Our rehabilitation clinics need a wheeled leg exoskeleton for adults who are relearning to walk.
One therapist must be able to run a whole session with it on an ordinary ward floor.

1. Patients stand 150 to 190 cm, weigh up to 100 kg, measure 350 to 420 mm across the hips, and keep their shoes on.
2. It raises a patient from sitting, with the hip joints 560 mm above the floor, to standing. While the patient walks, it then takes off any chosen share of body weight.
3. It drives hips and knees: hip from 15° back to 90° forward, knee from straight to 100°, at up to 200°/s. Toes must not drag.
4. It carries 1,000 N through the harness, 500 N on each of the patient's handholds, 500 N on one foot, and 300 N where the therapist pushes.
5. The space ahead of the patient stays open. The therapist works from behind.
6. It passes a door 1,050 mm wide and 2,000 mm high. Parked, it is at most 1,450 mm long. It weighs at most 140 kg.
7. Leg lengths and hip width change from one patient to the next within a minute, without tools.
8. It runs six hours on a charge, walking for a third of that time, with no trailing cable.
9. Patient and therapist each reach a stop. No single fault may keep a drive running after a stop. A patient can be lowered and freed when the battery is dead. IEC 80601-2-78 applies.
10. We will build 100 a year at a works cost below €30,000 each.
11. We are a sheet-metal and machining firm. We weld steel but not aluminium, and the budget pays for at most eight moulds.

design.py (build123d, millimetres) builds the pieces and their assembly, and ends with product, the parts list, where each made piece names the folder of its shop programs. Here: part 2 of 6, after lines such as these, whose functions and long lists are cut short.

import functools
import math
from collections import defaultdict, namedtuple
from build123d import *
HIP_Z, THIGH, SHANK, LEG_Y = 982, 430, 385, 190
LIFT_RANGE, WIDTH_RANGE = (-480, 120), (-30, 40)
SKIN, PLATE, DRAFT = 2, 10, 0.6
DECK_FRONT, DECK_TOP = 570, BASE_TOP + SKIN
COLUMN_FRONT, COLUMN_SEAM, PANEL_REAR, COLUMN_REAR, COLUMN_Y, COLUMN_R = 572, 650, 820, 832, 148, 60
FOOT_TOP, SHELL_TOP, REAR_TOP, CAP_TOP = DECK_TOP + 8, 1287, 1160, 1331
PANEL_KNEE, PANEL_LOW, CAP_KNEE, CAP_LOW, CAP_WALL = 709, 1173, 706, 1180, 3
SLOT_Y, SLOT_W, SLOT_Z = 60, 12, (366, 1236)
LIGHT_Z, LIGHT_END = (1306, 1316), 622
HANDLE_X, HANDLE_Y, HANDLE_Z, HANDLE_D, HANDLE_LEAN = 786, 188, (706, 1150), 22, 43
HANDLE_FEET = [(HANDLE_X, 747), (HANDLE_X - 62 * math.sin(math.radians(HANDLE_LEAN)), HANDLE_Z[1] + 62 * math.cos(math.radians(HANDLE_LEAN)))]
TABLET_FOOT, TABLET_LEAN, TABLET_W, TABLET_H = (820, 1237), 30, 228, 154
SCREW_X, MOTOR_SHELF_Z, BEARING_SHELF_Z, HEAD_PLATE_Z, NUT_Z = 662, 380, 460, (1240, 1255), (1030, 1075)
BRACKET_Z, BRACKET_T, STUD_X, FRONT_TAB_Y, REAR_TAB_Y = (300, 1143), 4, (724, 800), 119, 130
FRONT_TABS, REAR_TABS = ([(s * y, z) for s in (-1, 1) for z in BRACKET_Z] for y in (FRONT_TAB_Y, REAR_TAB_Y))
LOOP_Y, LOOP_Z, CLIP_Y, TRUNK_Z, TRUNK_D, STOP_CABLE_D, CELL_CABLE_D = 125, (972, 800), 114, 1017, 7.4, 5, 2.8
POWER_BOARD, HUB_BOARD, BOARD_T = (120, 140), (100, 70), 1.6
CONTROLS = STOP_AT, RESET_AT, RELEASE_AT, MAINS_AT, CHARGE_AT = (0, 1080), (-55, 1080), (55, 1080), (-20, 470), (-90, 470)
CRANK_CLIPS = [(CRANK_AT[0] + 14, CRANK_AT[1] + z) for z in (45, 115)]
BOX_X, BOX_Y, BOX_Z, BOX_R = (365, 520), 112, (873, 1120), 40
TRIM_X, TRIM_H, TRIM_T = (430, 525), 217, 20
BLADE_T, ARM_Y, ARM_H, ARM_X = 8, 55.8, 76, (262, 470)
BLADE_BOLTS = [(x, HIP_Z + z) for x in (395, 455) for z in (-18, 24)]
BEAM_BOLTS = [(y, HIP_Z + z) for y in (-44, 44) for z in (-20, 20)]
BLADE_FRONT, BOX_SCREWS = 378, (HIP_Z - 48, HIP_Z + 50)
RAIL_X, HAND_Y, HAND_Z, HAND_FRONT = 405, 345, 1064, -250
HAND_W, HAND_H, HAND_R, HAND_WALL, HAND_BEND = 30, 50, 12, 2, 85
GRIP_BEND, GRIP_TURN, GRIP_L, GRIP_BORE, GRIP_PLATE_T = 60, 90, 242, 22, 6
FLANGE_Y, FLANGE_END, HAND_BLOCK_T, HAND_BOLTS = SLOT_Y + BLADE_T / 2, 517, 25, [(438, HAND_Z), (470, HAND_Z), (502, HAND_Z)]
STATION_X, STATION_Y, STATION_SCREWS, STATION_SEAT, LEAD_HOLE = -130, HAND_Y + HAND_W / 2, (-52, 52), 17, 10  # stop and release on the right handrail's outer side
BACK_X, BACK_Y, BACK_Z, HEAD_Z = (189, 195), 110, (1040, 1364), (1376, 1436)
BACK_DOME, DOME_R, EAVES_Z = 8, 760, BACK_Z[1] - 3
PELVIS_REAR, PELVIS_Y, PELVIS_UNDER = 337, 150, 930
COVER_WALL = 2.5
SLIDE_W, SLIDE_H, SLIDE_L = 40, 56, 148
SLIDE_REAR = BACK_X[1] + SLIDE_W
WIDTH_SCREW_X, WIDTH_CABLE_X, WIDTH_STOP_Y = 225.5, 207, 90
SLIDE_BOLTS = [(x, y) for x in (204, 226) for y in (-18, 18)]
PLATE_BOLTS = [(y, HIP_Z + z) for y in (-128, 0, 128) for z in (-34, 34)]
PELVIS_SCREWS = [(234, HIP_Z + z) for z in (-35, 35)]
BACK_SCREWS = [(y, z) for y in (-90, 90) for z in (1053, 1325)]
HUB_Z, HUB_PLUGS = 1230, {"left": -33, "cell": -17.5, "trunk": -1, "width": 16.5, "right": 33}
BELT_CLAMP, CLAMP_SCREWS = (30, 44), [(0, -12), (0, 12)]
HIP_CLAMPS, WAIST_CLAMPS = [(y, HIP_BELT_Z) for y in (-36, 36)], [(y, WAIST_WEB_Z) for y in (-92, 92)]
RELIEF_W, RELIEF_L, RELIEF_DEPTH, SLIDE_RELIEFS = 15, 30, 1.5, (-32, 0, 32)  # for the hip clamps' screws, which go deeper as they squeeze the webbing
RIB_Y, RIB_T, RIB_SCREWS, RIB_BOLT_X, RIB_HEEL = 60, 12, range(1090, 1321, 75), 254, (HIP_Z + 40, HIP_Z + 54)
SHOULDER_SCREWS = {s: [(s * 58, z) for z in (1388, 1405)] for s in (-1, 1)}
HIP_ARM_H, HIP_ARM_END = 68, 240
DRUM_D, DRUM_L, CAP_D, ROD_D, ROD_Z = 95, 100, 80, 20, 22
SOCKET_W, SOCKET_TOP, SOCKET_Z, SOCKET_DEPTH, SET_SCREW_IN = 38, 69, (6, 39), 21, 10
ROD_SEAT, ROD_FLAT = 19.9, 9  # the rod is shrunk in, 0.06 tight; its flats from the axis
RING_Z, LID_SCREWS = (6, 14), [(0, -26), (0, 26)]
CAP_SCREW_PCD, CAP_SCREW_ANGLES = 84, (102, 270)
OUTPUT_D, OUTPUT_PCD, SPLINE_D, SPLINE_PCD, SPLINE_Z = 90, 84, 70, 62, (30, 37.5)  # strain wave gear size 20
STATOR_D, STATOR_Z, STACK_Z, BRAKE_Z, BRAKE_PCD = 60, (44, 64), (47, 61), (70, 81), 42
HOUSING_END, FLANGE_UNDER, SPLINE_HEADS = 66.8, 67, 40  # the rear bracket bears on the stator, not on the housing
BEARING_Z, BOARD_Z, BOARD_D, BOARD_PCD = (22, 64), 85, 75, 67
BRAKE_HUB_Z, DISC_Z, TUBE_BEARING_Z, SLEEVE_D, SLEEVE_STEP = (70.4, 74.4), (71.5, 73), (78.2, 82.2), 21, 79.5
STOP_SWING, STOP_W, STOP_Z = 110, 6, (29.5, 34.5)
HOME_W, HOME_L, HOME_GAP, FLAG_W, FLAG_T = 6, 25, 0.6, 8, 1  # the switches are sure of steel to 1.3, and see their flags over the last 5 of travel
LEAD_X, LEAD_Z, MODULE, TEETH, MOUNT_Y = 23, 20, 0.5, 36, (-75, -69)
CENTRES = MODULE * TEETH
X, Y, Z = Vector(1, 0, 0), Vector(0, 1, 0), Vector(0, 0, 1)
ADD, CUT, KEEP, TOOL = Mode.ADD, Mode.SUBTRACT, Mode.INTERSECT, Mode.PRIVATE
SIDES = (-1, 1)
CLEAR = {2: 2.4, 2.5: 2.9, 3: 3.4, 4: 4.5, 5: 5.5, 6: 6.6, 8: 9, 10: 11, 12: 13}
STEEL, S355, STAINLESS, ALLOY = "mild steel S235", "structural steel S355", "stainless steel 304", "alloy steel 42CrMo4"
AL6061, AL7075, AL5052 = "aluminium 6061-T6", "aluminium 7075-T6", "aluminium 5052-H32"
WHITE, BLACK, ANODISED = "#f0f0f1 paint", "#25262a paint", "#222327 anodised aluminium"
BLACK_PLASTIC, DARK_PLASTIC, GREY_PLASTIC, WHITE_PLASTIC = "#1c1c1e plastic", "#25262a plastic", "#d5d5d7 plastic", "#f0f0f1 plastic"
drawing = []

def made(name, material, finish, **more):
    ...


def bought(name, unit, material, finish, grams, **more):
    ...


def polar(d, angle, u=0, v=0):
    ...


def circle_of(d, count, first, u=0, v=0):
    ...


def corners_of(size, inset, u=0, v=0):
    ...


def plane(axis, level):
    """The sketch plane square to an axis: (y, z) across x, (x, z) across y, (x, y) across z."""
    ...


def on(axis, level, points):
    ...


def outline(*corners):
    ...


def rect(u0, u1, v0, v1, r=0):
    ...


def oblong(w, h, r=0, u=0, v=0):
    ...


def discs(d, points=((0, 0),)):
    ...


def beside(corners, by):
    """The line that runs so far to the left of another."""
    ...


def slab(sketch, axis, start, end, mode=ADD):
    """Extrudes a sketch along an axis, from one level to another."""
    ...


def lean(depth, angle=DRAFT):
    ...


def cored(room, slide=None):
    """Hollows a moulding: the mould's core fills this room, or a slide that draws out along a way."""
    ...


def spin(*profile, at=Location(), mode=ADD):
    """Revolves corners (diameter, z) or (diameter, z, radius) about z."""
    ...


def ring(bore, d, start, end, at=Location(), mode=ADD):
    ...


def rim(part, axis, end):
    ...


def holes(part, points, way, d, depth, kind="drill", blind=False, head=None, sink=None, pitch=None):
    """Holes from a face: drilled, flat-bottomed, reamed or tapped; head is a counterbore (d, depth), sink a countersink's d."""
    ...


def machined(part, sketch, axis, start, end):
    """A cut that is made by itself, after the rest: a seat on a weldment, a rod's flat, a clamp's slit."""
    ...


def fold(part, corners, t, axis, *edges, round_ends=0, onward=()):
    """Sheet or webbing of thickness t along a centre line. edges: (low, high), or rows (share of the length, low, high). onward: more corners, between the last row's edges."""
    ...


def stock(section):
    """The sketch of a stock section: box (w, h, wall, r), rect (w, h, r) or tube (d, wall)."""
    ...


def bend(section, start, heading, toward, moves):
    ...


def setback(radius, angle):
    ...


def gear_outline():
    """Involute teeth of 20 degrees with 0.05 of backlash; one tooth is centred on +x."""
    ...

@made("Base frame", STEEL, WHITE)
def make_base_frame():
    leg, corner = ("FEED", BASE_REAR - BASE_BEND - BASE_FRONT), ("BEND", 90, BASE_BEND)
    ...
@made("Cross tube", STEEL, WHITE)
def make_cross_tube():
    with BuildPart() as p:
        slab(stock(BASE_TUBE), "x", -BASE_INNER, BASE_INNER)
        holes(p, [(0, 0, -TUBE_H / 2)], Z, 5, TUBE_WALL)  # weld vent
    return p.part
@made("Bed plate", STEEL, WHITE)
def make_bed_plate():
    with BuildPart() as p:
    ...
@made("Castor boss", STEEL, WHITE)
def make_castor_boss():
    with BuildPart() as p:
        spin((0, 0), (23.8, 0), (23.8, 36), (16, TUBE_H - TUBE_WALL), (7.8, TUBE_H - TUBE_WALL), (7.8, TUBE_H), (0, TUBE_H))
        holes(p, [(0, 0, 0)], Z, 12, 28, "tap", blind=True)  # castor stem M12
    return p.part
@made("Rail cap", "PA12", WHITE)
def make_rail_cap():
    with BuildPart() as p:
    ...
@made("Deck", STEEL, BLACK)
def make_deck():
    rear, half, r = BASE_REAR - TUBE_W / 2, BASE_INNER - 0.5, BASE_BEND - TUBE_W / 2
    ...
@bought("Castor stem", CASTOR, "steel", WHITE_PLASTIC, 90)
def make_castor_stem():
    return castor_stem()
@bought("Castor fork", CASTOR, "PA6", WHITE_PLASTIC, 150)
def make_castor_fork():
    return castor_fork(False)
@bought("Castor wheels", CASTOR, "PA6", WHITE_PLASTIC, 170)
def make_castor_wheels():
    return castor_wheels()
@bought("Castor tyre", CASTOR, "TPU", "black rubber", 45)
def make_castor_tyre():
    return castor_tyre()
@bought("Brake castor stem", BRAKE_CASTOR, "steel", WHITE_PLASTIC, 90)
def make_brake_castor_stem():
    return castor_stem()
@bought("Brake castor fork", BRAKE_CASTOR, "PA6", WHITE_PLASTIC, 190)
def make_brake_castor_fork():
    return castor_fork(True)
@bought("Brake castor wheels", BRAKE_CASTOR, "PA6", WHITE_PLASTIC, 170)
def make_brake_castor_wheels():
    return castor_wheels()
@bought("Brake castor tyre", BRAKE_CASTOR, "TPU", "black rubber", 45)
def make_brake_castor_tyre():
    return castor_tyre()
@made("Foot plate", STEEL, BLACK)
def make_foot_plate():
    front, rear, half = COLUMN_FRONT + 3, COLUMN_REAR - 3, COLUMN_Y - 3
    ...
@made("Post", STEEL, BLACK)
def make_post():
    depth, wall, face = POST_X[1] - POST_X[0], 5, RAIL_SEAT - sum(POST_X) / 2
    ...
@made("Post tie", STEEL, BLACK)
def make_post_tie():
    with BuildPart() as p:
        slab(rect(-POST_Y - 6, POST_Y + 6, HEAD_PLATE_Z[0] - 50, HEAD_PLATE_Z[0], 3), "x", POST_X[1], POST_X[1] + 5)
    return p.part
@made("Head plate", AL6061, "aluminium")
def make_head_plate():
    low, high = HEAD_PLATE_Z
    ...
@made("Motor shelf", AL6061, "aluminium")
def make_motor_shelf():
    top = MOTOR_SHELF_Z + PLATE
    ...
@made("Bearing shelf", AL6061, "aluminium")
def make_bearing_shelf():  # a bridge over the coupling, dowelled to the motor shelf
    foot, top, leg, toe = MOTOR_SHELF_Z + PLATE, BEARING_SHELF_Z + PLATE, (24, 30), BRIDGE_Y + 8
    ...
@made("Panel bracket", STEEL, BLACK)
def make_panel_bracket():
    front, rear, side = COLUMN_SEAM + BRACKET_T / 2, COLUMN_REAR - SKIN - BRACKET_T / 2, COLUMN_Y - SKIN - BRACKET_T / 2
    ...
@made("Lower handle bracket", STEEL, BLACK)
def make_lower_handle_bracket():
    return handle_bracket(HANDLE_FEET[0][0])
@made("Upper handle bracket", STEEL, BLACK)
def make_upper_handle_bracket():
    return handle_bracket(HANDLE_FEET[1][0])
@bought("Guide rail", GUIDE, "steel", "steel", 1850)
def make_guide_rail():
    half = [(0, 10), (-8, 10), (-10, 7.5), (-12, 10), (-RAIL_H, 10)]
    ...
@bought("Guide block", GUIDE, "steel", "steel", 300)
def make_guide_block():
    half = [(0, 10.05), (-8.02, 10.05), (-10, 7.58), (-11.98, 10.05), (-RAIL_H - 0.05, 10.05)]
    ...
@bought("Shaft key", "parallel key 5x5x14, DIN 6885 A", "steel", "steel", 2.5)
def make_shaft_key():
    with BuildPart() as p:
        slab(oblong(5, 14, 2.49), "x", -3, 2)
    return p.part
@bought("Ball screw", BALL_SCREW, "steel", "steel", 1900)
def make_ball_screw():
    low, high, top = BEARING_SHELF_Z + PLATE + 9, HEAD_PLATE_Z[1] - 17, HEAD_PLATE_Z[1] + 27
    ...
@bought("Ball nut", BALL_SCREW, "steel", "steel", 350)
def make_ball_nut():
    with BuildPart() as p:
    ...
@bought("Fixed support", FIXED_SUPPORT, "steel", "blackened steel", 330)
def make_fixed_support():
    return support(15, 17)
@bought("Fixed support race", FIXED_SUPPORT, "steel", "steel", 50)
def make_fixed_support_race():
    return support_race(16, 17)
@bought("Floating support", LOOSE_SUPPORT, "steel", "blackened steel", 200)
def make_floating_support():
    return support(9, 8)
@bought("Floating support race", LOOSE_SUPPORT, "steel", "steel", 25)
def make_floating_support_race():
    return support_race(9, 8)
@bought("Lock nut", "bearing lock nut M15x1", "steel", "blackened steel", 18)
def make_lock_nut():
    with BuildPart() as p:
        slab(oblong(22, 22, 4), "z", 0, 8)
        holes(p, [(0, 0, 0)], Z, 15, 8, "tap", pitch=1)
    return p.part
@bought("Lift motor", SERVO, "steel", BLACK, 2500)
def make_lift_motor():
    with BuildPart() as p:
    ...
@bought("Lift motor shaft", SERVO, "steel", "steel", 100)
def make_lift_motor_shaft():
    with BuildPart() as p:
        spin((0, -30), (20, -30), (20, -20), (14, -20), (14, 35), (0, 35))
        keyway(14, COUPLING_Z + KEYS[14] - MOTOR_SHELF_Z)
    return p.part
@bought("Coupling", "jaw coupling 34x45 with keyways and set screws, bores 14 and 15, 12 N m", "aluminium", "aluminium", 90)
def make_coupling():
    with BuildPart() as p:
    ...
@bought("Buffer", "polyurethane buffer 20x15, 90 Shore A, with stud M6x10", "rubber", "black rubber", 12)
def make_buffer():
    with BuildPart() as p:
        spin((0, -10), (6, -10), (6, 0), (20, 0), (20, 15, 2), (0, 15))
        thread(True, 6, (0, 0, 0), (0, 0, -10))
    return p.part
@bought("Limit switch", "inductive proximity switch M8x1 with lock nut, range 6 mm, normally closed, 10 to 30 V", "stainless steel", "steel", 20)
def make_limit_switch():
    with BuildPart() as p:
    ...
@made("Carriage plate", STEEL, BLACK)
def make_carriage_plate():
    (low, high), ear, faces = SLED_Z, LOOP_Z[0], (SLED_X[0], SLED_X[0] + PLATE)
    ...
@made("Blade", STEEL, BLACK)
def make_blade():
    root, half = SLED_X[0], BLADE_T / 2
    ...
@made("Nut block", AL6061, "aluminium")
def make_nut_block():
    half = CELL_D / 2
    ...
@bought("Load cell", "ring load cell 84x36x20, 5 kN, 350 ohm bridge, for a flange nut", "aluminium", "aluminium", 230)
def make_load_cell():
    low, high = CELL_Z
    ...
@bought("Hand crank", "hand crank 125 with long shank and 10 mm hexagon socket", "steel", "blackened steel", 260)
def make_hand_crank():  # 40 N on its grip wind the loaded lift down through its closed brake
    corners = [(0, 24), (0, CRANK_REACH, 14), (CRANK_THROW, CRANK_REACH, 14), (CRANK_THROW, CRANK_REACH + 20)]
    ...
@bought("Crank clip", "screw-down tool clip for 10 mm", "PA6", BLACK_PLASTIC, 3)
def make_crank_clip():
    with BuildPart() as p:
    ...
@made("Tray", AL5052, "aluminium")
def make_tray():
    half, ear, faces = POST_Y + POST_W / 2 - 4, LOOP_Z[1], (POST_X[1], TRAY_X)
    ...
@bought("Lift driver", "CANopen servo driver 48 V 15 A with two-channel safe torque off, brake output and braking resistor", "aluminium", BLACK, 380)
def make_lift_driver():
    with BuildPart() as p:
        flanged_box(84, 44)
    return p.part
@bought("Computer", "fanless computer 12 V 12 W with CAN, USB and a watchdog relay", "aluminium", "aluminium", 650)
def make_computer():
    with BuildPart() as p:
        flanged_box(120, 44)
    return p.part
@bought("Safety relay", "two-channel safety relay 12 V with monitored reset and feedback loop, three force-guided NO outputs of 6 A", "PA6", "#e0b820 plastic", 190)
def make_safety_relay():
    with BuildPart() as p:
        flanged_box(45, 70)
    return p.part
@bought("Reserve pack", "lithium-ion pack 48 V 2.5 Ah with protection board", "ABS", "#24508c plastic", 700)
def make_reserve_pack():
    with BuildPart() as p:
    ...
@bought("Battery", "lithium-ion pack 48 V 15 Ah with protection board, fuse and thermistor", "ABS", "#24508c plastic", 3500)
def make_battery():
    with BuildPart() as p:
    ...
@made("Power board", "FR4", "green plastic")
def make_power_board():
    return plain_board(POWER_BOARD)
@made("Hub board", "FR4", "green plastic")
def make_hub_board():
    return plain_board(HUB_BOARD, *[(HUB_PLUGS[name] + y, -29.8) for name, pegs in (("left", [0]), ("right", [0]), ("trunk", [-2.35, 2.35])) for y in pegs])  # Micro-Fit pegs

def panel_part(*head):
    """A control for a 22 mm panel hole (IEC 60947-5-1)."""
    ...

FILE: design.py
@bought("Stop button", "emergency stop button 22 mm, latching, 2 NC, 60 V 3 A", "PC", "#c8201a plastic", 45)
def make_stop_button():
    with BuildPart() as p:
        panel_part((30, 0), (30, 6), (20, 6), (20, 16), (40, 16), (40, 26, 6), (0, 28))
    return p.part


def push_button():
    with BuildPart() as p:
        panel_part((29, 0), (29, 9, 1), (23, 9), (23, 7), (0, 7))
    return p.part


@bought("Reset button", "flush push button 22 mm, spring return, 1 NO, 60 V 3 A, blue", "PC", "#1f5fb0 plastic", 30)
def make_reset_button():
    return push_button()


@bought("Release button", "flush push button 22 mm, spring return, 1 NO, 60 V 3 A, yellow", "PC", "#e0b820 plastic", 30)
def make_release_button():
    return push_button()


@bought("Stop station", "slim control station 120x40x22 with 3 m of robot cable: latching emergency stop, 2 NC, and flush push button, 1 NO, 60 V 1 A", "PC", "#e0b820 plastic", 90)
def make_stop_station():
    with BuildPart() as p:
        slab(oblong(120, 40, 10), "z", 0, 22)
        fillet(rim(p, Axis.Z, -1), 3)
        spin((0, 22), (18, 22), (18, 32), (32, 32), (32, 40, 5), (0, 42), at=Pos(-24, 0))
        spin((0, 22), (24, 22), (24, 26, 1), (19, 26), (19, 24), (0, 24), at=Pos(24, 0))
        holes(p, [(x, 0, 22) for x in STATION_SCREWS], -Z, CLEAR[4], 22, head=(8, 22 - STATION_SEAT))
    return p.part


@bought("Main switch", "rotary main switch 22 mm, 60 V DC 32 A", "PC", BLACK_PLASTIC, 50)
def make_main_switch():
    with BuildPart() as p:
        panel_part((30, 0), (30, 6, 2), (0, 6))
        slab(oblong(24, 6, 2), "z", 6, 18)
    return p.part


@bought("Charge socket", "charging socket 22 mm, 3 poles, 60 V 5 A", "zinc", "chrome", 30)
def make_charge_socket():
    with BuildPart() as p:
        panel_part((27, 0), (27, 3), (16, 3), (16, -10), (0, -10))
    return p.part


@bought("Panel nut", "panel nut M22x1", "brass", "chrome", 6)
def make_panel_nut():
    with BuildPart() as p:
        slab(hexagon(26), "z", 0, 4)
        holes(p, [(0, 0, 0)], Z, 22, 4, "tap", pitch=1)
    return p.part


def cable_clamp(d):
    with BuildPart() as p:
        slab(outline((0, -16), (3, -16), (3, -6), (12, -6, 4), (12, 6, 4), (0, 6)), "z", -7, 7)
        slab(discs(d, [(6, 0)]), "z", -7, 7, CUT)
        holes(p, [(0, CLIP_Y - LOOP_Y, 0)], X, CLEAR[4], 3)
    return p.part


@bought("Cable clamp", "screw-down cable clamp for 7.4 mm", "PA6", BLACK_PLASTIC, 4)
def make_cable_clamp():
    return cable_clamp(TRUNK_D)


@bought("Small cable clamp", "screw-down cable clamp for 5 mm", "PA6", BLACK_PLASTIC, 4)
def make_small_cable_clamp():
    return cable_clamp(STOP_CABLE_D)


@bought("Tie mount", "self-adhesive cable tie mount 12x12", "PA6", WHITE_PLASTIC, 0.4)
def make_tie_mount():
    with BuildPart() as p:
        slab(oblong(12, 12, 1.5), "z", 0, 1)
        slab(oblong(4, 8), "z", 1, 3.5)
        slab(oblong(4, 4), "z", 1, 2.4, CUT)
    return p.part


# ---------------------------------------------------------------- Column skin

@made("Front shell", AL5052, WHITE)
def make_front_shell():
    seam, side, front = COLUMN_SEAM - 1, COLUMN_Y - 1, COLUMN_FRONT + 1
    half = [(seam, FRONT_TAB_Y - 7), (seam, side, 3), (front, side, COLUMN_R - 1)]
    gaps = [(FOOT_TOP - 9, BRACKET_Z[0] - 15), (BRACKET_Z[0] + 15, BRACKET_Z[1] - 15), (BRACKET_Z[1] + 15, SHELL_TOP + 9)]
    with BuildPart() as p:
        fold(p, [(x, -y, *r) for x, y, *r in half] + half[::-1], SKIN, "z", (FOOT_TOP, SHELL_TOP))
        for s in SIDES:
            slab(rect(s * SLOT_Y - SLOT_W / 2, s * SLOT_Y + SLOT_W / 2, *SLOT_Z, SLOT_W / 2), "x", front - 2, front + 2, CUT)
        for gap in gaps:
            slab(rect(-135, 135, *gap, 3), "x", seam - 2, seam + 2, CUT)
        slab(discs(5.4, FRONT_TABS), "x", seam - 2, seam + 2, CUT)
    return p.part


@made("Side panel", AL5052, WHITE)
def make_side_panel():
    front = COLUMN_SEAM + 0.3
    with BuildPart() as p:
        slab(outline((front, FOOT_TOP), (PANEL_REAR, FOOT_TOP, 28), (PANEL_REAR, PANEL_LOW), (PANEL_KNEE, SHELL_TOP, 45), (front, SHELL_TOP)), "y", -1, 1)
        slab(discs(4, [(x, z) for x in STUD_X for z in BRACKET_Z]), "y", -1, 1, CUT)  # flush studs
        slab(discs(CLEAR[6], HANDLE_FEET), "y", -1, 1, CUT)
    return p.part


CAP_SCREWS = [(y, REAR_TOP + 8) for y in (-70, 70)]


@made("Rear panel", AL5052, BLACK)
def make_rear_panel():
    rear, side, edge = COLUMN_REAR - 1, COLUMN_Y - 1, PANEL_REAR + 0.3
    with BuildPart() as p:
        fold(p, [(edge, -side), (rear, -side, 3), (rear, side, 3), (edge, side)], SKIN, "z", (DECK_TOP + 1, CAP_LOW))
        for s in SIDES:
            slab(oblong(24, 60, 2, s * COLUMN_Y, REAR_TOP + 30), "x", edge, COLUMN_REAR, CUT)
        slab(discs(5, REAR_TABS), "x", rear - 2, rear + 2, CUT)
        slab(discs(5, CAP_SCREWS), "x", rear - 2, rear + 2, CUT)
        slab(discs(22.3, CONTROLS), "x", rear - 2, rear + 2, CUT)
        slab(discs(5.4, CRANK_CLIPS), "x", rear - 2, rear + 2, CUT)
        for z in (*range(230, 280, 10), *range(950, 1000, 10)):  # vents
            slab(oblong(120, 4, 2, 0, z), "x", rear - 2, rear + 2, CUT)
    return p.part


def column_plan(inset):
    front, rear, half = COLUMN_FRONT + inset, COLUMN_REAR - SKIN - 0.65 - inset, COLUMN_Y - inset
    return outline((front, -half, COLUMN_R - inset), (rear, -half, 3), (rear, half, 3), (front, half, COLUMN_R - inset))


def cap_block(inset, mode=ADD):
    extrude(plane("z", REAR_TOP) * column_plan(inset - 0.5), amount=CAP_TOP + 1 - REAR_TOP, taper=DRAFT, mode=mode)


def light_band(gap):
    slab(rect(COLUMN_FRONT - 60, LIGHT_END + gap, LIGHT_Z[0] - gap, LIGHT_Z[1] + gap, 4.9), "y", -COLUMN_Y - 10, COLUMN_Y + 10)
    cap_block(1.5, CUT)


TABLET = Plane((TABLET_FOOT[0], 0, TABLET_FOOT[1]), x_dir=Y, z_dir=X.rotate(Axis.Y, -TABLET_LEAN))
SLOPE = Plane((COLUMN_REAR, 0, CAP_LOW), x_dir=Y, z_dir=(CAP_TOP - CAP_LOW, 0, COLUMN_REAR - CAP_KNEE))
CRADLE_SCREWS = [(x, y) for x in (-26, 26) for y in (70, 115)]
TABLET_PORT, CABLE_HOLE, BUNG_D = (TABLET_W / 2, 4 + TABLET_H / 2, 9.75), (118, 95), 20  # the port lies in the right edge


@made("Column cap", "ABS", DARK_PLASTIC)
def make_column_cap():
    before, wide, under = COLUMN_FRONT - 60, COLUMN_Y + 60, REAR_TOP - 60
    roof = [(before, CAP_TOP), (CAP_KNEE, CAP_TOP, 55), (2 * COLUMN_REAR - CAP_KNEE, 2 * CAP_LOW - CAP_TOP)]
    below = lambda line: outline(*line, (before, line[-1][1]))
    with BuildPart(mode=TOOL) as room:
        cap_block(CAP_WALL + 0.3)
        slab(below(beside(roof, -CAP_WALL)), "y", -wide, wide, KEEP)
    with BuildPart(mode=TOOL) as lip:
        extrude(Plane((0, 0, SHELL_TOP), x_dir=X, z_dir=-Z) * column_plan(SKIN + 0.3), amount=8, taper=1)
        slab(outline((before, under), (COLUMN_SEAM - 16, under), (COLUMN_SEAM - 6, SHELL_TOP), (before, SHELL_TOP)), "y", -wide, wide, KEEP)
    with BuildPart(mode=TOOL) as groove:
        light_band(0.2)
    with BuildPart() as p:
        cap_block(0)
        slab(below(roof), "y", -wide, wide, KEEP)
        cored(slab(below([(before, SHELL_TOP), (PANEL_KNEE + 0.3, SHELL_TOP, 45), (PANEL_REAR + 0.3, PANEL_LOW), (PANEL_REAR + 4, under)]), "y", -wide, wide, TOOL))
        add(lip.part)
        cored(room.part)
        cored(groove.part, -X)
        holes(p, [(COLUMN_FRONT, 0, sum(LIGHT_Z) / 2)], X, 7, 6)
        holes(p, on("x", COLUMN_REAR - SKIN, CAP_SCREWS), -X, CLEAR[4], CAP_WALL + 1)
        holes(p, [SLOPE.from_local_coords(c) for c in CRADLE_SCREWS], -SLOPE.z_dir, 4, CAP_WALL + 1)
        holes(p, [SLOPE.from_local_coords(CABLE_HOLE)], -SLOPE.z_dir, BUNG_D, CAP_WALL + 1)
        holes(p, [(SCREW_X, 0, CAP_TOP)], -Z, BUNG_D, CAP_WALL + 1)  # for the hand crank
    return p.part


def bung(bore):
    with BuildPart() as p:
        spin((bore, 1), (BUNG_D + 3, 1), (BUNG_D + 5, 0), (BUNG_D + 0.04, 0), (BUNG_D + 0.04, -5), (BUNG_D - 1, -6), (17, -6), (17, -1), (bore, -1))
    return p.part


@bought("Crank plug", "push-in blanking plug for a 20 mm hole", "rubber NBR", "black rubber", 1.5)
def make_crank_plug():
    return bung(0)


@bought("Cap grommet", "push-in cable grommet for a 20 mm hole, bore 15", "rubber NBR", "black rubber", 1)
def make_cap_grommet():
    return bung(15)


@made("Cap nut bar", AL5052, "aluminium")
def make_cap_nut_bar():  # bonded inside the cap's rear wall
    face = COLUMN_REAR - SKIN - CAP_WALL - 0.57
    with BuildPart() as p:
        slab(oblong(160, 12, 2, 0, CAP_SCREWS[0][1]), "x", face - 6, face)
        holes(p, on("x", face, CAP_SCREWS), -X, 4, 6, "tap")
    return p.part


@bought("Light strip", "self-adhesive LED strip 12 V 3 W in a PVC diffuser, 10 wide", "PVC", "#bfeaf5 plastic", 12)
def make_light_strip():
    with BuildPart() as p:
        light_band(0)
        cap_block(0, KEEP)
    return p.part


@made("Tablet cradle", "PA12", BLACK)
def make_tablet_cradle():
    stand = [TABLET.from_local_coords((0, 14, 1)), TABLET.from_local_coords((0, 76, 1)), SLOPE.from_local_coords((0, 126)), SLOPE.from_local_coords((0, 58))]
    with BuildPart() as p:
        extrude(TABLET * rect(-TABLET_W / 2 - 6, TABLET_W / 2 + 6, 0, 88, 6), amount=18, dir=TABLET.z_dir)
        fillet(p.faces().sort_by(SortBy.AREA)[-2:].edges(), 3)
        slab(outline(*[(c.X, c.Z) for c in stand]), "y", -35, 35)
        extrude(TABLET.offset(6) * rect(-TABLET_W / 2 - 0.3, TABLET_W / 2 + 0.3, 4, 100), amount=7.8, dir=TABLET.z_dir, mode=CUT)
        extrude(TABLET.offset(10) * rect(-TABLET_W / 2 + 6, TABLET_W / 2 - 6, 10, 100, 4), amount=9, dir=TABLET.z_dir, mode=CUT)
        extrude(TABLET * rect(TABLET_PORT[0] - 8, TABLET_PORT[0] + 8, TABLET_PORT[1] - 9, 100, 2), amount=18, dir=TABLET.z_dir, mode=CUT)  # for the plug
        holes(p, [SLOPE.from_local_coords(c) for c in CRADLE_SCREWS], SLOPE.z_dir, 2.7, 13)
    return p.part


@bought("Tablet", "10 inch touch tablet, USB-C 5 V 7 W", "aluminium", BLACK_PLASTIC, 460)
def make_tablet():
    with BuildPart() as p:
        slab(rect(-TABLET_W / 2, TABLET_W / 2, 0, TABLET_H, 8), "z", 0, 7.5)
        fillet(rim(p, Axis.Z, 0), 2)
        slab(rect(-TABLET_W / 2 + 8, TABLET_W / 2 - 8, 8, TABLET_H - 8, 2), "z", 7.2, 7.5, CUT)
        slab(discs(8, [(12 - TABLET_W / 2, TABLET_H - y) for y in (11, 23)]), "z", -1, 0)  # camera and lamp
    return p.part


HANDLE_ROUTE = ((HANDLE_X, 0, HANDLE_Z[0]), Z, -X, [("FEED", HANDLE_Z[1] - HANDLE_Z[0] - setback(55, HANDLE_LEAN)), ("BEND", HANDLE_LEAN, 55), ("FEED", 72)])


@made("Push handle", STEEL, WHITE)
def make_push_handle():
    with BuildPart() as p:
        bend({"type": "tube", "d": HANDLE_D, "wall": 2}, *HANDLE_ROUTE)
    return p.part


@made("Handle standoff", STEEL, WHITE)
def make_handle_standoff():
    reach = HANDLE_Y - COLUMN_Y
    with BuildPart() as p:
        spin((0, 0), (14, 0), (14, reach - 9), (0, reach - 9))
        holes(p, [(0, 0, 0)], Z, 6, 12, "tap", blind=True)
        holes(p, [(-7, 0, reach)], X, HANDLE_D, 14)  # saddle for the tube
    return p.part


@made("Handle plug", "PA12", WHITE)
def make_handle_plug():
    with BuildPart() as p:
        spin((0, -10), (16.5, -10), (17.8, -9), (17.8, 0), (HANDLE_D, 0), (HANDLE_D, 10, 9), (0, 10))
    return p.part


# ---------------------------------------------------------------- Carriage and handrails

@made("Support arm", AL6061, ANODISED)
def make_support_arm():
    low, high = HIP_Z - ARM_H / 2, HIP_Z + ARM_H / 2
    with BuildPart() as p:
        slab(rect(*ARM_X, -ARM_Y, ARM_Y, 2), "z", low, high)
        slab(rect(ARM_X[0] + 26, ARM_X[1] + 20, -38, 38, 14), "z", low + 14, high, CUT)
        slab(rect(ARM_X[0] + 26, 380, -48, 48, 14), "z", low + 14, high, CUT)
        slab(rect(ARM_X[0] - 5, ARM_X[0] + 40, -22, 22), "z", high - 16, high, CUT)
        holes(p, on("x", ARM_X[0], BEAM_BOLTS), X, 8, 19, "tap", blind=True)
        for s in SIDES:
            holes(p, on("y", s * ARM_Y, BLADE_BOLTS), -s * Y, 10, 18, "tap")
    return p.part


TRIM_SCREWS = [(454, HAND_Z), (486, HAND_Z)]


def handrail_notch(gap):
    return notch(BOX_X[1], RAIL_X - HAND_W / 2 - gap, HAND_H / 2 + gap, HAND_Z, HAND_R + gap)


def carriage_block(inset):
    """Widest at its open back, from where it is drafted."""
    front, rear, shrink = BOX_X[0] + inset, BOX_X[1], inset + lean(BOX_X[1] - BOX_X[0] - inset)
    with BuildPart(mode=TOOL) as p:
        slab(outline((front, BOX_Z[0] + shrink, BOX_R - inset), (rear, BOX_Z[0] + inset), (rear, BOX_Z[1] - inset), (front, BOX_Z[1] - shrink, BOX_R - inset)), "y", -BOX_Y, BOX_Y)
        slab(outline((front, shrink - BOX_Y), (rear, inset - BOX_Y), (rear, BOX_Y - inset), (front, BOX_Y - shrink)), "z", *BOX_Z, KEEP)
        fillet([e for e in rim(p, Axis.Y, 0) + rim(p, Axis.Y, -1) if e.center().X < rear - 1], 4.5 - inset)
    return p.part


@made("Carriage cover", "ABS", DARK_PLASTIC)
def make_carriage_cover():
    screws = [(s * SLOT_Y, z) for s in SIDES for z in BOX_SCREWS]
    with BuildPart() as p:
        add(carriage_block(0))
        cored(carriage_block(CAP_WALL))
        slab(oblong(2 * ARM_Y + 1, ARM_H + 1, 1, 0, HIP_Z), "x", BOX_X[0], BOX_X[0] + CAP_WALL, CUT)
        for spot in screws:
            extrude(plane("x", BOX_X[0] + CAP_WALL) * discs(9, [spot]), amount=BLADE_FRONT - BOX_X[0] - CAP_WALL, taper=1)
            cored(extrude(plane("x", BOX_X[0]) * discs(5, [spot]), amount=BLADE_FRONT - BOX_X[0], taper=1, mode=TOOL))
        cored(slab(handrail_notch(0.6), "y", -BOX_Y - 60, BOX_Y + 60, TOOL))  # closed by the side trims
    return p.part


@made("Carriage back", "ABS", DARK_PLASTIC)
def make_carriage_back():
    with BuildPart() as p:
        slab(rect(-BOX_Y, BOX_Y, BOX_Z[0], HAND_Z - 34, 4.5), "x", BOX_X[1], BOX_X[1] + SKIN)
        slab(rect(-76, 76, 900, BOX_Z[1], 4), "x", BOX_X[1], BOX_X[1] + SKIN, CUT)
    return p.part


def side_trim(side):
    """Stands on the handrail's flange, and comes off for its bolts; the tongue closes the cover's notch."""
    low, high, seat, outer = (sum(BOX_Z) - TRIM_H) / 2, (sum(BOX_Z) + TRIM_H) / 2, FLANGE_Y + PLATE, BOX_Y + TRIM_T
    face = lambda t: outline((TRIM_X[0] + t, low + t, 24 - t), (TRIM_X[1] - t, low + t, 8 - t), (TRIM_X[1] - t, high - t, 8 - t), (TRIM_X[0] + t, high - t, 24 - t))
    with BuildPart() as p:
        slab(face(0), "y", side * (BOX_Y + 0.2), side * outer)
        fillet(rim(p, Axis.Y, -(side > 0)), 4)
        slab(rect(RAIL_X + HAND_W / 2 + 0.5, TRIM_X[0] + COVER_WALL, HAND_Z - 26, HAND_Z + 26, 1), "y", side * (BOX_Y - 2.5), side * (BOX_Y + 1))
        slab(face(COVER_WALL), "y", side * (BOX_Y + 0.2), side * (outer - COVER_WALL), CUT)
        slab(discs(12.5, TRIM_SCREWS), "y", side * seat, side * (outer - 1))
        holes(p, on("y", side * outer, TRIM_SCREWS), -side * Y, CLEAR[4], outer - seat, head=(7.6, outer - seat - 4))
    return p.part


@made("Left side trim", "PA12", WHITE)
def make_left_side_trim():
    return side_trim(-1)


@made("Right side trim", "PA12", WHITE)
def make_right_side_trim():
    return side_trim(1)


def handrail_route(side):
    start = FLANGE_Y + PLATE
    moves = [("FEED", HAND_Y - HAND_BEND - start), ("BEND", 90, HAND_BEND), ("FEED", RAIL_X - HAND_FRONT - HAND_BEND - setback(HAND_BEND, GRIP_BEND)),
             ("TURN", side * GRIP_TURN), ("BEND", GRIP_BEND, HAND_BEND), ("FEED", 38 - GRIP_PLATE_T)]
    return (RAIL_X, side * start, HAND_Z), side * Y, -X, moves


def handrail(side):
    with BuildPart() as p:
        bend({"type": "box", "w": HAND_W, "h": HAND_H, "wall": HAND_WALL, "r": HAND_R}, *handrail_route(side))
        if side > 0:
            holes(p, [(STATION_X, STATION_Y, HAND_Z)], -Y, LEAD_HOLE, HAND_WALL)
            holes(p, [(STATION_X + x, STATION_Y, HAND_Z) for x in STATION_SCREWS], -Y, 4, HAND_WALL, "tap")
    return p.part


@made("Left handrail", S355, WHITE)
def make_left_handrail():
    return handrail(-1)


@made("Right handrail", S355, WHITE)
def make_right_handrail():
    return handrail(1)


@made("Handrail flange", S355, WHITE)
def make_handrail_flange():
    with BuildPart() as p:
        slab(rect(RAIL_X - HAND_W / 2, FLANGE_END, HAND_Z - HAND_H / 2, HAND_Z + HAND_H / 2, HAND_R), "y", -PLATE / 2, PLATE / 2)
        slab(discs(CLEAR[12], [*HAND_BOLTS, (RAIL_X, HAND_Z)]), "y", -PLATE / 2, PLATE / 2, CUT)
        holes(p, on("y", PLATE / 2, TRIM_SCREWS), -Y, 4, PLATE, "tap")
    return p.part


@made("Handrail block", AL6061, "aluminium")
def make_handrail_block():  # between the blades
    middle = HAND_BOLTS[1][0]
    with BuildPart() as p:
        slab(stock({"type": "rect", "w": 90, "h": HAND_BLOCK_T, "r": 1}), "x", -ARM_Y, ARM_Y)
        for s in SIDES:
            holes(p, [(s * ARM_Y, x - middle, 0) for x, _ in HAND_BOLTS], -s * X, 12, 25, "tap", blind=True)
    return p.part


@made("Grip plate", S355, WHITE)
def make_grip_plate():  # closes the handrail, dressed flush; the grip tube is welded to both its faces
    with BuildPart() as p:
        slab(oblong(HAND_W, HAND_H, HAND_R), "z", -GRIP_PLATE_T, 0)
        slab(discs(GRIP_BORE + 0.2), "z", -GRIP_PLATE_T, 0, CUT)
    return p.part


@made("Grip tube", S355, WHITE)
def make_grip_tube():
    with BuildPart() as p:
        slab(stock({"type": "tube", "d": GRIP_BORE, "wall": 3}), "z", -2 * GRIP_PLATE_T, GRIP_L - 14)
    return p.part


@made("Grip", "foam", "#3b3b3e rubber")
def make_grip():  # integral-skin polyurethane
    with BuildPart(mode=TOOL) as bore:
        spin((0, -60), (GRIP_BORE + 6, -60), (GRIP_BORE + 6, 0), (GRIP_BORE, 4), (GRIP_BORE, GRIP_L - 14), (0, GRIP_L - 14))  # its mouth clears the weld
    with BuildPart() as p:
        loft([oblong(HAND_W + 2, HAND_H, HAND_R + 2), Plane.XY.offset(GRIP_L) * oblong(HAND_W + 2, HAND_H - 8, HAND_R + 2)])
        fillet(rim(p, Axis.Z, -1), 10)
        cored(bore.part, -Z)
    return p.part


# ---------------------------------------------------------------- Pelvis and back

WIDTH_MOUNT_SCREWS = (-16, 16)


@made("Pelvis beam", AL6061, ANODISED)
def make_pelvis_beam():
    front, half, floor = BACK_X[1], PELVIS_Y - 3.1, SLIDE_REAR
    with BuildPart() as p:
        slab(oblong(2 * half, 80, 2, 0, HIP_Z), "x", front, floor + 10)
        slab(oblong(140, 80, 0, 0, HIP_Z), "x", floor + 10, ARM_X[0])
        slab(oblong(2 * PELVIS_Y, SLIDE_H, 0, 0, HIP_Z), "x", front, floor, CUT)
        slab(rect(-18, 96, HIP_Z - 11.5, HIP_Z + 11.5, 6.5), "x", floor, floor + 20, CUT)
        for s in SIDES:
            slab(oblong(100, 30, 0, s * 64, HIP_Z + 35), "x", front, front + 19, CUT)
        for y, _ in HIP_CLAMPS:
            slab(oblong(RELIEF_W, RELIEF_L, 0, y, HIP_Z - SLIDE_H / 2), "x", front, front + RELIEF_DEPTH, CUT)
        holes(p, on("x", floor, BEAM_BOLTS), X, CLEAR[8], ARM_X[0] - floor, head=(14, 17))
        holes(p, on("x", front, PLATE_BOLTS), X, 6, 13, "tap", blind=True)
        holes(p, [(RIB_BOLT_X, s * RIB_Y, RIB_HEEL[0]) for s in SIDES], -Z, 6, 13, "tap", blind=True)
        holes(p, on("x", ARM_X[0], [(s * 7, HIP_Z + z) for s in SIDES for z in WIDTH_MOUNT_SCREWS]), -X, CLEAR[4], ARM_X[0] - floor, head=(8, 19))
        for s in SIDES:
            holes(p, on("y", s * half, PELVIS_SCREWS), -s * Y, 3, 7, "tap", blind=True)
    return p.part

@made("Width slide", AL6061, ANODISED)
def make_width_slide():
    inner = 1 - SLIDE_L
    with BuildPart() as p:
        slab(rect(BACK_X[1] + 0.08, SLIDE_REAR - 0.08, inner, 1, 1), "y", 0.08 - SLIDE_H / 2, SLIDE_H / 2 - 0.08)
        slab(oblong(14, 30, 6.5, WIDTH_CABLE_X, inner + 21), "y", -SLIDE_H, SLIDE_H, CUT)
        slab(oblong(14, 62, 6.5, WIDTH_CABLE_X, inner + 90), "y", -SLIDE_H, SLIDE_H, CUT)
        slab(rect(BACK_X[1] - 10, BACK_X[1] + FLAG_W + 3, inner - 10, inner + FLAG_W + 3, 6.5), "y", -SLIDE_H, 0.08 + FLAG_T - SLIDE_H / 2, CUT)  # the home flag lies flush in it
        for y in SLIDE_RELIEFS:
            slab(oblong(RELIEF_W, 2 * RELIEF_L, 6.5, y, inner), "x", BACK_X[1], BACK_X[1] + RELIEF_DEPTH, CUT)
        holes(p, on("z", 1, SLIDE_BOLTS), -Z, 8, 15, "tap", blind=True)
        holes(p, [(WIDTH_CABLE_X, 0, 1)], -Z, 13, SLIDE_L - 26)
        holes(p, [(WIDTH_SCREW_X, 0, inner)], Z, 11, 88, blind=True)
        holes(p, [(WIDTH_SCREW_X, 0, inner)], Z, 14, 13, "seat")
        holes(p, [(BACK_X[1] + 0.08, s * 15, WIDTH_STOP_Y - LEG_Y) for s in SIDES], X, 5, 12, "tap", blind=True)
    return p.part


@made("Width mount", AL6061, "aluminium")
def make_width_mount():
    floor = SLIDE_REAR - WIDTH_SCREW_X
    half = [(-10, 21, 2), (floor, 21), (floor, 9.5, 2), (CENTRES + 10, 9.5, 3)]
    with BuildPart() as p:
        slab(outline(*half, *[(x, -y, *r) for x, y, *r in half[::-1]]), "z", 3, 11)
        holes(p, [(0, 0, 3)], Z, 14, 8, "ream")
        motor_holes(p, Plane((CENTRES, 0, 3), x_dir=Y, z_dir=Z), 8)
        holes(p, [(floor, y, 7) for y in WIDTH_MOUNT_SCREWS], -X, 4, 10, "tap", blind=True)
    return p.part


def motor_holes(part, face, thickness):
    """The face pattern of the 16 mm gearmotor, with 3.5 left under the screw heads."""
    holes(part, [face.origin], face.z_dir, 5, thickness)
    holes(part, [face.from_local_coords((s * 5.5, 0)) for s in SIDES], face.z_dir, CLEAR[2], thickness, head=(4.2, thickness - 3.5))


WIDTH_SCREW = "lead screw Tr10x2, left and right hand, with two bronze nuts"


@bought("Width screw", WIDTH_SCREW, "steel", "steel", 115)
def make_width_screw():
    half = [(12.03, 2.9), (11.97, 2.9), (11.97, 10.8), (10, 10.8), (10, 96), (0, 96)]
    with BuildPart() as p:
        spin(*half, *[(d, -z) for d, z in half[::-1]])
    return p.part


def lead_nut():
    with BuildPart() as p:
        spin((10.1, -12), (13.4, -12), (14.04, -11.5), (14.04, 0), (18, 0), (18, 2), (10.1, 2))
    return p.part


@bought("Width nut", WIDTH_SCREW, "bronze", "brass", 11)
def make_width_nut():
    return lead_nut()


def flatted(play=0):
    """The section of a 4 mm shaft with a flat of 3.5."""
    with BuildSketch() as sketch:
        Circle(2 - play / 2)
        add(rect(-3, 1.5 - play / 2, -3, 3), mode=KEEP)
    return sketch.sketch


def spur_gear(width):
    ring(0, MODULE * (TEETH + 2), 0, width)
    drawing[-1]["turned"] = slab(discs(MODULE * (TEETH + 2)), "z", 0, width, TOOL)
    slab(gear_outline(), "z", 0, width, KEEP)


@made("Width gear", "brass C360", "brass")
def make_width_gear():
    with BuildPart() as p:
        spur_gear(5.8)
        holes(p, [(0, 0, 5.8)], -Z, 12, 5.8, "ream")
    return p.part


def pelvis_block(inset):
    front, rear, top = BACK_X[1], PELVIS_REAR - 6 - inset, BACK_Z[0]
    shrink, narrow = inset + lean(rear - front), inset + lean(rear + 20 - front)
    with BuildPart(mode=TOOL) as p:
        slab(outline((front, PELVIS_UNDER + inset), (rear, PELVIS_UNDER + shrink, 7 - inset), (rear + 11, (PELVIS_UNDER + top) / 2, 200), (rear, top - shrink, 7 - inset), (front, top - inset)), "y", -PELVIS_Y, PELVIS_Y)
        slab(outline((front, inset - PELVIS_Y), (rear + 20, narrow - PELVIS_Y), (rear + 20, PELVIS_Y - narrow), (front, PELVIS_Y - inset)), "z", PELVIS_UNDER, top, KEEP)
        fillet([e for e in rim(p, Axis.Y, 0) + rim(p, Axis.Y, -1) if e.center().X > front + 1], 4 - inset)
    return p.part


def notch(start, end, half, middle=0, r=2):
    """A cut-out from a moulding's rim, its sides at 3 degrees for the shut-off."""
    wide = half + lean(abs(end - start), 3)
    return outline((start, middle - wide), (end, middle - half, r), (end, middle + half, r), (start, middle + wide))


@made("Pelvis cover", "ABS", GREY_PLASTIC)
def make_pelvis_cover():
    front, top = BACK_X[1], BACK_Z[0]
    with BuildPart() as p:
        add(pelvis_block(0))
        cored(pelvis_block(COVER_WALL))
        cored(slab(notch(front, SLIDE_REAR + 1, SLIDE_H / 2 + 0.6, HIP_Z), "y", -PELVIS_Y - 60, PELVIS_Y + 60, TOOL))
        cored(slab(notch(front, 270, 70, r=20), "z", top - 10, top + 60, TOOL))
        slab(oblong(2 * ARM_Y + 1, ARM_H + 1, 1, 0, HIP_Z), "x", 300, PELVIS_REAR + 5, CUT)
        for s in SIDES:
            holes(p, on("y", s * PELVIS_Y, PELVIS_SCREWS), -s * Y, CLEAR[3], 4)
    return p.part


def clamp_screws(clamps):
    return [(y + dy, z + dz) for y, z in clamps for dy, dz in CLAMP_SCREWS]


@made("Back rib", AL6061, "aluminium")
def make_back_rib():  # stiffens the back plate and ties it down to the pelvis beam; the leg's loom passes under its arch
    front, (foot, heel), top, rear = BACK_X[1], RIB_HEEL, RIB_SCREWS[-1] + 15, RIB_BOLT_X - 8
    with BuildPart() as p:
        slab(outline((front, top), (front, 1075), (226, 1075, 18), (226, foot), (RIB_BOLT_X + 7, foot), (RIB_BOLT_X + 7, heel, 1), (rear, heel, 2), (rear, 1110, 60), (front + 20, top, 4)), "y", -RIB_T / 2, RIB_T / 2)
        holes(p, [(front, 0, z) for z in RIB_SCREWS], X, 6, 12, "tap", blind=True)
        holes(p, [(RIB_BOLT_X, 0, foot)], Z, CLEAR[6], heel - foot)
    return p.part


@made("Back plate", AL6061, ANODISED)
def make_back_plate():
    half = [(PELVIS_Y, PELVIS_UNDER, 3), (PELVIS_Y, BACK_Z[0], 3), (BACK_Y, BACK_Z[0], 3), (BACK_Y, BACK_Z[1], 3), (84, BACK_Z[1], 3), (84, HEAD_Z[1] - 22, 8)]
    with BuildPart() as p:
        slab(outline(*half, *[(-y, z, r) for y, z, r in half[::-1]]), "x", *BACK_X)
        slab(rect(-36, 36, BACK_Z[1], HEAD_Z[0] + 4, 3), "x", *BACK_X, CUT)
        for s in SIDES:  # slots that end the width travel
            slab(oblong(WIDTH_RANGE[1] - WIDTH_RANGE[0] + 8.5, 10, 3, s * (WIDTH_STOP_Y + sum(WIDTH_RANGE) / 2), HIP_Z - 15), "x", *BACK_X, CUT)
        holes(p, on("x", BACK_X[0], PLATE_BOLTS), X, CLEAR[6], 6, sink=13.5)
        holes(p, on("x", BACK_X[0], BACK_SCREWS), X, 4, 6)
        holes(p, [(BACK_X[0], s * RIB_Y, z) for s in SIDES for z in RIB_SCREWS], X, CLEAR[6], 6, sink=13.5)
        holes(p, on("x", BACK_X[0], clamp_screws(HIP_CLAMPS + WAIST_CLAMPS) + SHOULDER_SCREWS[-1] + SHOULDER_SCREWS[1]), X, 5, 6, "tap")
        holes(p, on("x", BACK_X[0], corners_of(HUB_BOARD, 5, 0, HUB_Z)), X, 3, 6, "tap")
    return p.part


def back_plan(inset):
    with BuildSketch() as sketch:
        with Locations((240, 0)):
            Ellipse(52 - inset, BACK_Y - inset)
        split(bisect_by=Plane.YZ.offset(240))
        add(rect(BACK_X[1], 240, inset - BACK_Y, BACK_Y - inset))
    return sketch.sketch


def back_body(inset):
    """Its top is domed from side to side."""
    top = BACK_Z[1] + BACK_DOME
    hub, side = Axis((0, 0, top - DOME_R), X), outline((180, 1030), (300, 1030), (300 - inset, 1278, 200), (276 - inset, top - inset, 20 - inset), (180, top - inset))
    with BuildPart(mode=TOOL) as p:
        slab(back_plan(inset), "z", BACK_Z[0], top + 1)
        revolve((plane("y", 0) * side).rotate(hub, -45), hub, 90, mode=KEEP)
    return p.part


def back_shell(mode):
    """The back unit's skin, before and under (KEEP) or behind and over (CUT) its bowed seam."""
    brow = slab(rect(-BACK_Y, BACK_Y, EAVES_Z, HEAD_Z[0]), "x", BACK_X[1], BACK_X[1] + COVER_WALL, TOOL)
    add(back_body(0))
    add(back_body(COVER_WALL) - brow, mode=CUT)
    slab(outline((180, 1030), (262, 1030), (233, 1230, 860), (254, EAVES_Z), (180, EAVES_Z)), "y", -120, 120, mode)


BACK_BOSS_END = 252


@made("Back housing", "PA12", BLACK)
def make_back_housing():
    with BuildPart() as p:
        back_shell(KEEP)
        slab(rect(BACK_X[1], 238, 1 - BACK_Y, BACK_Y - 1), "z", EAVES_Z - COVER_WALL, EAVES_Z)
        slab(discs(9, BACK_SCREWS), "x", BACK_X[1], BACK_BOSS_END)
        for y, z in BACK_SCREWS:
            slab(oblong(17, 2.5, 0, y + math.copysign(10, y), z), "x", BACK_X[1], 240)
        holes(p, on("x", BACK_X[1], BACK_SCREWS), X, 2.7, 12)
        holes(p, on("x", BACK_BOSS_END, BACK_SCREWS), -X, 2.7, 13)
    return p.part


@made("Back cover", "PA12", WHITE)
def make_back_cover():
    with BuildPart(mode=TOOL) as bosses:
        slab(discs(12, BACK_SCREWS), "x", BACK_BOSS_END, 300)
        add(back_body(1), mode=KEEP)
    with BuildPart() as p:
        back_shell(CUT)
        add(bosses.part)
        holes(p, on("x", 300, BACK_SCREWS), -X, 4, 300 - BACK_BOSS_END, head=(8, 297 - BACK_BOSS_END))
    return p.part


# ---------------------------------------------------------------- Hip arm

ARM_COVER_SCREWS = [(90, -20), (90, 20), (180, -20), (180, 20)]
ARM_SPLIT, ARM_FLOOR = 34, 9
FORK_PLAY, FORK_SLIT, FORK_SLIT_END = 0.2, 4.4, 150  # 0.8 kN of each M6 draws its jaw onto the actuator's tongue


def hip_arm_outline(inset=0):
    half = HIP_ARM_H / 2 - inset
    return outline((30, -half), (HIP_ARM_END - inset, -half, 12 - inset), (HIP_ARM_END - inset, half, 12 - inset), (30, half))


@made("Hip arm", AL7075, ANODISED)
def make_hip_arm():
    slot = (SOCKET_W + FORK_PLAY) / 2
    jaw, mouth = HIP_ARM_H / 2 - slot, [(30, slot + 1), (45, slot + 1), (47, slot), (85, slot)]
    with BuildPart() as p:
        slab(hip_arm_outline(), "z", 1, ARM_SPLIT)
        slab(discs(DRUM_D + 4.5), "z", 1, ARM_SPLIT, CUT)
        slab(outline((0, -42), (62, -42), (41, -23), (41, 23), (62, 42), (0, 42)), "z", 1, ARM_SPLIT, CUT)  # clears the thigh's neck
        slab(outline(*mouth, *[(x, -y) for x, y in mouth[::-1]]), "z", SOCKET_Z[0], ARM_SPLIT, CUT)
        slab(rect(78, HIP_ARM_END - 5, -28, 28, 7), "z", ARM_FLOOR, ARM_SPLIT, CUT)
        slab(rect(78, 190, -28, 28, 7), "z", SOCKET_Z[0], ARM_SPLIT, CUT)
        slab(oblong(24, 13, 6.4, WIDTH_CABLE_X - 5.5, 0), "z", 1, ARM_FLOOR, CUT)
        slab(rect(SOCKET_TOP, SOCKET_TOP + 6, -10, 10, 1), "z", SOCKET_Z[0], ARM_FLOOR)  # the tongue's end stops here
        machined(p, rect(40, FORK_SLIT_END, -FORK_SLIT / 2, FORK_SLIT / 2, 2.1), "z", 1, ARM_FLOOR + 0.5)
        holes(p, on("z", ARM_FLOOR, SLIDE_BOLTS), -Z, CLEAR[8], ARM_FLOOR - 1)
        holes(p, on("z", 1, ARM_COVER_SCREWS), Z, CLEAR[3], SOCKET_Z[0] - 1, head=(6.5, 2.6))
        for s in SIDES:
            holes(p, [(SOCKET_TOP - SET_SCREW_IN, s * HIP_ARM_H / 2, ROD_Z)], -s * Y, CLEAR[6], jaw, head=(11, jaw - 7))
    return p.part


@made("Hip arm cover", "PA12", BLACK)
def make_hip_arm_cover():
    with BuildPart(mode=TOOL) as room:
        slab(hip_arm_outline(COVER_WALL), "z", ARM_SPLIT - 1, 43.5)
        fillet([e for e in rim(room, Axis.Z, -1) if e.center().X > 31], 7.5)
    with BuildPart() as p:
        slab(hip_arm_outline(), "z", ARM_SPLIT, 46)
        fillet([e for e in rim(p, Axis.Z, -1) if e.center().X > 31], 10)
        add(room.part, mode=CUT)
        slab(discs(DRUM_D + 2), "z", ARM_SPLIT, 46, CUT)
        slab(rect(0, 38, -40, 40), "z", ARM_SPLIT, 46, CUT)
        slab(discs(8, ARM_COVER_SCREWS), "z", SOCKET_Z[0], 44.5)
        holes(p, on("z", SOCKET_Z[0], ARM_COVER_SCREWS), Z, 2.3, 10)
    return p.part


# ---------------------------------------------------------------- Actuator of hips and knees

OUTPUT_HOLES = [(x, y) for x, y in circle_of(OUTPUT_PCD, 12, 0) if abs(x) > 1]  # the clocking dowel and the cable take the place of the other two
SPLINE_PATTERN = circle_of(SPLINE_PCD, 16, 11.25)
SPLINE_HOLES = [(x, y) for x, y in SPLINE_PATTERN if y < 30]  # the cable passes over the other two
BOARD_HOLES, BRAKE_HOLES = circle_of(BOARD_PCD, 4, 45), circle_of(BRAKE_PCD, 3, 30)
CLOCK_PIN, CAP_BOSSES = polar(82, 90), [polar(CAP_SCREW_PCD, a) for a in CAP_SCREW_ANGLES]
CLOCK_HOLE = 4.2  # the dowel only clocks the gear: the pilot centres it, and the screws carry the torque


def sector(start, end, width):
    """A curved bar on the output's bolt circle; the centres of its round ends are so many degrees from straight down."""
    with BuildSketch() as sketch:
        with BuildLine(mode=TOOL):
            arc = CenterArc((0, 0), OUTPUT_PCD / 2, start - 90, end - start)
        SlotArc(arc, width)
    return sketch.sketch


def seat(d, floor, mouth):
    """A bore with a lead-in chamfer at its mouth."""
    lead = math.copysign(0.4, floor - mouth)
    spin((0, mouth), (d + 0.8, mouth), (d, mouth + lead), (d, floor), (0, floor), mode=CUT)
    drawing[-1].setdefault("seats", []).append((d, floor, mouth))


@made("Actuator housing", AL7075, ANODISED)
def make_actuator_housing():
    skirt, wall = RING_Z[1] + 0.4, SOCKET_W / 2 - ROD_D / 2
    swing = STOP_SWING - math.degrees(0.6 / OUTPUT_PCD)
    with BuildSketch() as plan:
        Circle(DRUM_D / 2)
        add(rect(-SOCKET_W / 2, SOCKET_W / 2, 30, SOCKET_TOP, 1.5))
        fillet([v for v in plan.vertices() if 30 < v.Y < 50], 3.2)
    with BuildPart() as p:
        slab(rect(-SOCKET_W / 2, SOCKET_W / 2, 30, SOCKET_TOP, 1.5), "z", *SOCKET_Z)
        slab(discs(DRUM_D + 1), "z", 0, skirt, CUT)
        slab(plan.sketch, "z", skirt, SOCKET_Z[1])
        spin((0, SOCKET_Z[1]), (90, SOCKET_Z[1]), (90, 46), (74, 46), (74, HOUSING_END), (0, HOUSING_END))
        seat(OUTPUT_D + 1, SPLINE_Z[0], skirt)  # inside
        seat(SPLINE_D, SPLINE_Z[1], SPLINE_Z[0])
        seat(26, SPLINE_Z[1] + 4, SPLINE_Z[1])
        seat(STATOR_D, STACK_Z[0], HOUSING_END)
        slab(discs(STATOR_D - 3), "z", STATOR_Z[0] - 1, STACK_Z[0], CUT)
        slab(discs(22), "z", 40, 45, CUT)
        slab(sector(-swing, swing, STOP_W + 0.6), "z", SPLINE_Z[0], STOP_Z[1] + 2.1, CUT)  # the stop runs against this groove's ends
        slab(discs(6.5, SPLINE_HOLES), "z", SPLINE_HEADS, HOUSING_END, CUT)
        slab(rect(-4.2, 4.2, 37, 62, 4.1), "z", 31.5, HOUSING_END, CUT)  # the cable's way from the socket to the board
        slab(rect(-4.2, 4.2, 24, 50, 4.1), "z", 39.5, HOUSING_END, CUT)
        slab(rect(-4.2, 4.2, 47, 62, 4.1), "z", 27.5, 32, CUT)
        holes(p, on("z", SPLINE_Z[1], SPLINE_HOLES), Z, CLEAR[3], SPLINE_HEADS - SPLINE_Z[1])
        holes(p, on("z", HOUSING_END, BOARD_HOLES), -Z, 3, 8, "tap", blind=True)
        holes(p, on("z", 46, [polar(CAP_SCREW_PCD, a + turn) for a in CAP_SCREW_ANGLES for turn in (-90, 0, 90)]), -Z, 3, 6, "tap", blind=True)
        holes(p, [(0, SOCKET_TOP, ROD_Z)], -Y, ROD_SEAT, SOCKET_DEPTH, "seat", sink=ROD_D + 1)
        for s in SIDES:
            holes(p, [(s * SOCKET_W / 2, SOCKET_TOP - SET_SCREW_IN, ROD_Z)], -s * X, 6, wall + 1, "tap")
    return p.part


GEAR = "strain wave gear size 20, 100:1, hat type with crossed roller bearing, 52 N m rated, 107 peak"


@bought("Flexspline", GEAR, "steel", "steel", 95)
def make_flexspline():
    with BuildPart() as p:
        spin((66, 14), (OUTPUT_D, 14), (OUTPUT_D, 16.5), (66, 16.5), (66, 16.2), (51.4, 16.2), (51.4, 37), (50, 37), (50, 15.5), (66, 15.5))
        ring(69.5, 72.5, 14, 14.8, mode=CUT)
        holes(p, on("z", 14, OUTPUT_HOLES), Z, CLEAR[3], 2.5)
        holes(p, [(*CLOCK_PIN, 14)], Z, CLOCK_HOLE, 2.5)
    return p.part


@bought("Output bearing outer ring", GEAR, "steel", "steel", 200)
def make_output_bearing_outer_ring():
    with BuildPart() as p:
        spin((72.1, 16.5), (OUTPUT_D, 16.5), (OUTPUT_D, 29.5), (72.1, 29.5), (72.1, 25.5), (76.1, 23.5), (72.1, 21.5))
        holes(p, on("z", 16.5, OUTPUT_HOLES), Z, 3, 13, "tap")
        holes(p, [(*CLOCK_PIN, 16.5)], Z, CLOCK_HOLE, 3)
    return p.part


@bought("Output bearing inner ring", GEAR, "steel", "steel", 190)
def make_output_bearing_inner_ring():
    with BuildPart() as p:
        spin((54, 17.5), (72, 17.5), (72, 21.5), (76, 23.5), (72, 25.5), (72, 29.6), (69, 29.6), (69, SPLINE_Z[0]), (54, SPLINE_Z[0]))
        holes(p, on("z", SPLINE_Z[0], SPLINE_PATTERN), -Z, 3, 8, "tap")
    return p.part


@bought("Circular spline", GEAR, "steel", "steel", 100)
def make_circular_spline():
    with BuildPart() as p:
        ring(51.6, SPLINE_D - 0.02, *SPLINE_Z)
        ring(53.5, 56.5, SPLINE_Z[1] - 0.8, SPLINE_Z[1], mode=CUT)  # inside the screws; the O ring is squeezed by a fifth
        holes(p, on("z", SPLINE_Z[0], SPLINE_PATTERN), Z, CLEAR[3], SPLINE_Z[1] - SPLINE_Z[0])
    return p.part


@bought("Wave generator", GEAR, "steel", "steel", 95)
def make_wave_generator():
    with BuildPart() as p:
        spin((18, 28), (26, 28), (26, 31), (36, 31), (36, 29.5), (49.8, 29.5), (49.8, 37), (18, 37))
    return p.part


@bought("Shaft seal", "rotary shaft seal 20x26x4 NBR", "rubber NBR", "black rubber", 2)
def make_shaft_seal():
    with BuildPart() as p:
        spin((26, 0), (26, 4), (21.2, 4), (20, 1), (21.4, 0.6), (22.4, 3), (24.4, 3), (24.4, 0))
    return p.part


MOTOR = "frameless torque motor 60x20, 48 V 250 W, 0.57 N m rated, 1.6 peak"


@bought("Stator", MOTOR, "steel", "copper", 160)
def make_stator():
    (low, high), (front, rear) = STATOR_Z, STACK_Z
    with BuildPart() as p:
        spin((40, low), (56, low), (56, front), (STATOR_D - 0.02, front), (STATOR_D - 0.02, rear), (56, rear), (56, high), (40, high), (40, rear), (36, rear), (36, front), (40, front))
    return p.part


@bought("Rotor", MOTOR, "steel", "blackened steel", 60)
def make_rotor():
    with BuildPart() as p:
        ring(21, 35, STACK_Z[0] - 1, STACK_Z[1])
    return p.part


@made("Rotor shaft", ALLOY, "steel")
def make_rotor_shaft():
    (front, rear), hub, end = BEARING_Z, BRAKE_HUB_Z[0], TUBE_BEARING_Z[0] - 0.3
    with BuildPart() as p:
        # wave generator and brake hub are pressed home against shoulders, the encoder sleeve against the hub
        spin((0, front), (16.2, front), (17.01, front + 0.4), (17.01, front + 5), (17.8, front + 5), (18.04, front + 5.6), (18.04, 37), (19.4, 37), (20, 37.6), (20, 45), (20.95, 45.8), (20.95, 61), (24, 61), (24, 63),
             (19.5, 63), (19.5, rear), (17.01, rear), (17.01, rear + 5), (16.9, rear + 5.2), (16.9, hub), (16.04, hub), (16.04, end - 0.3), (15.6, end), (0, end))
        holes(p, [(0, 0, front)], Z, 13, end - front)
    return p.part
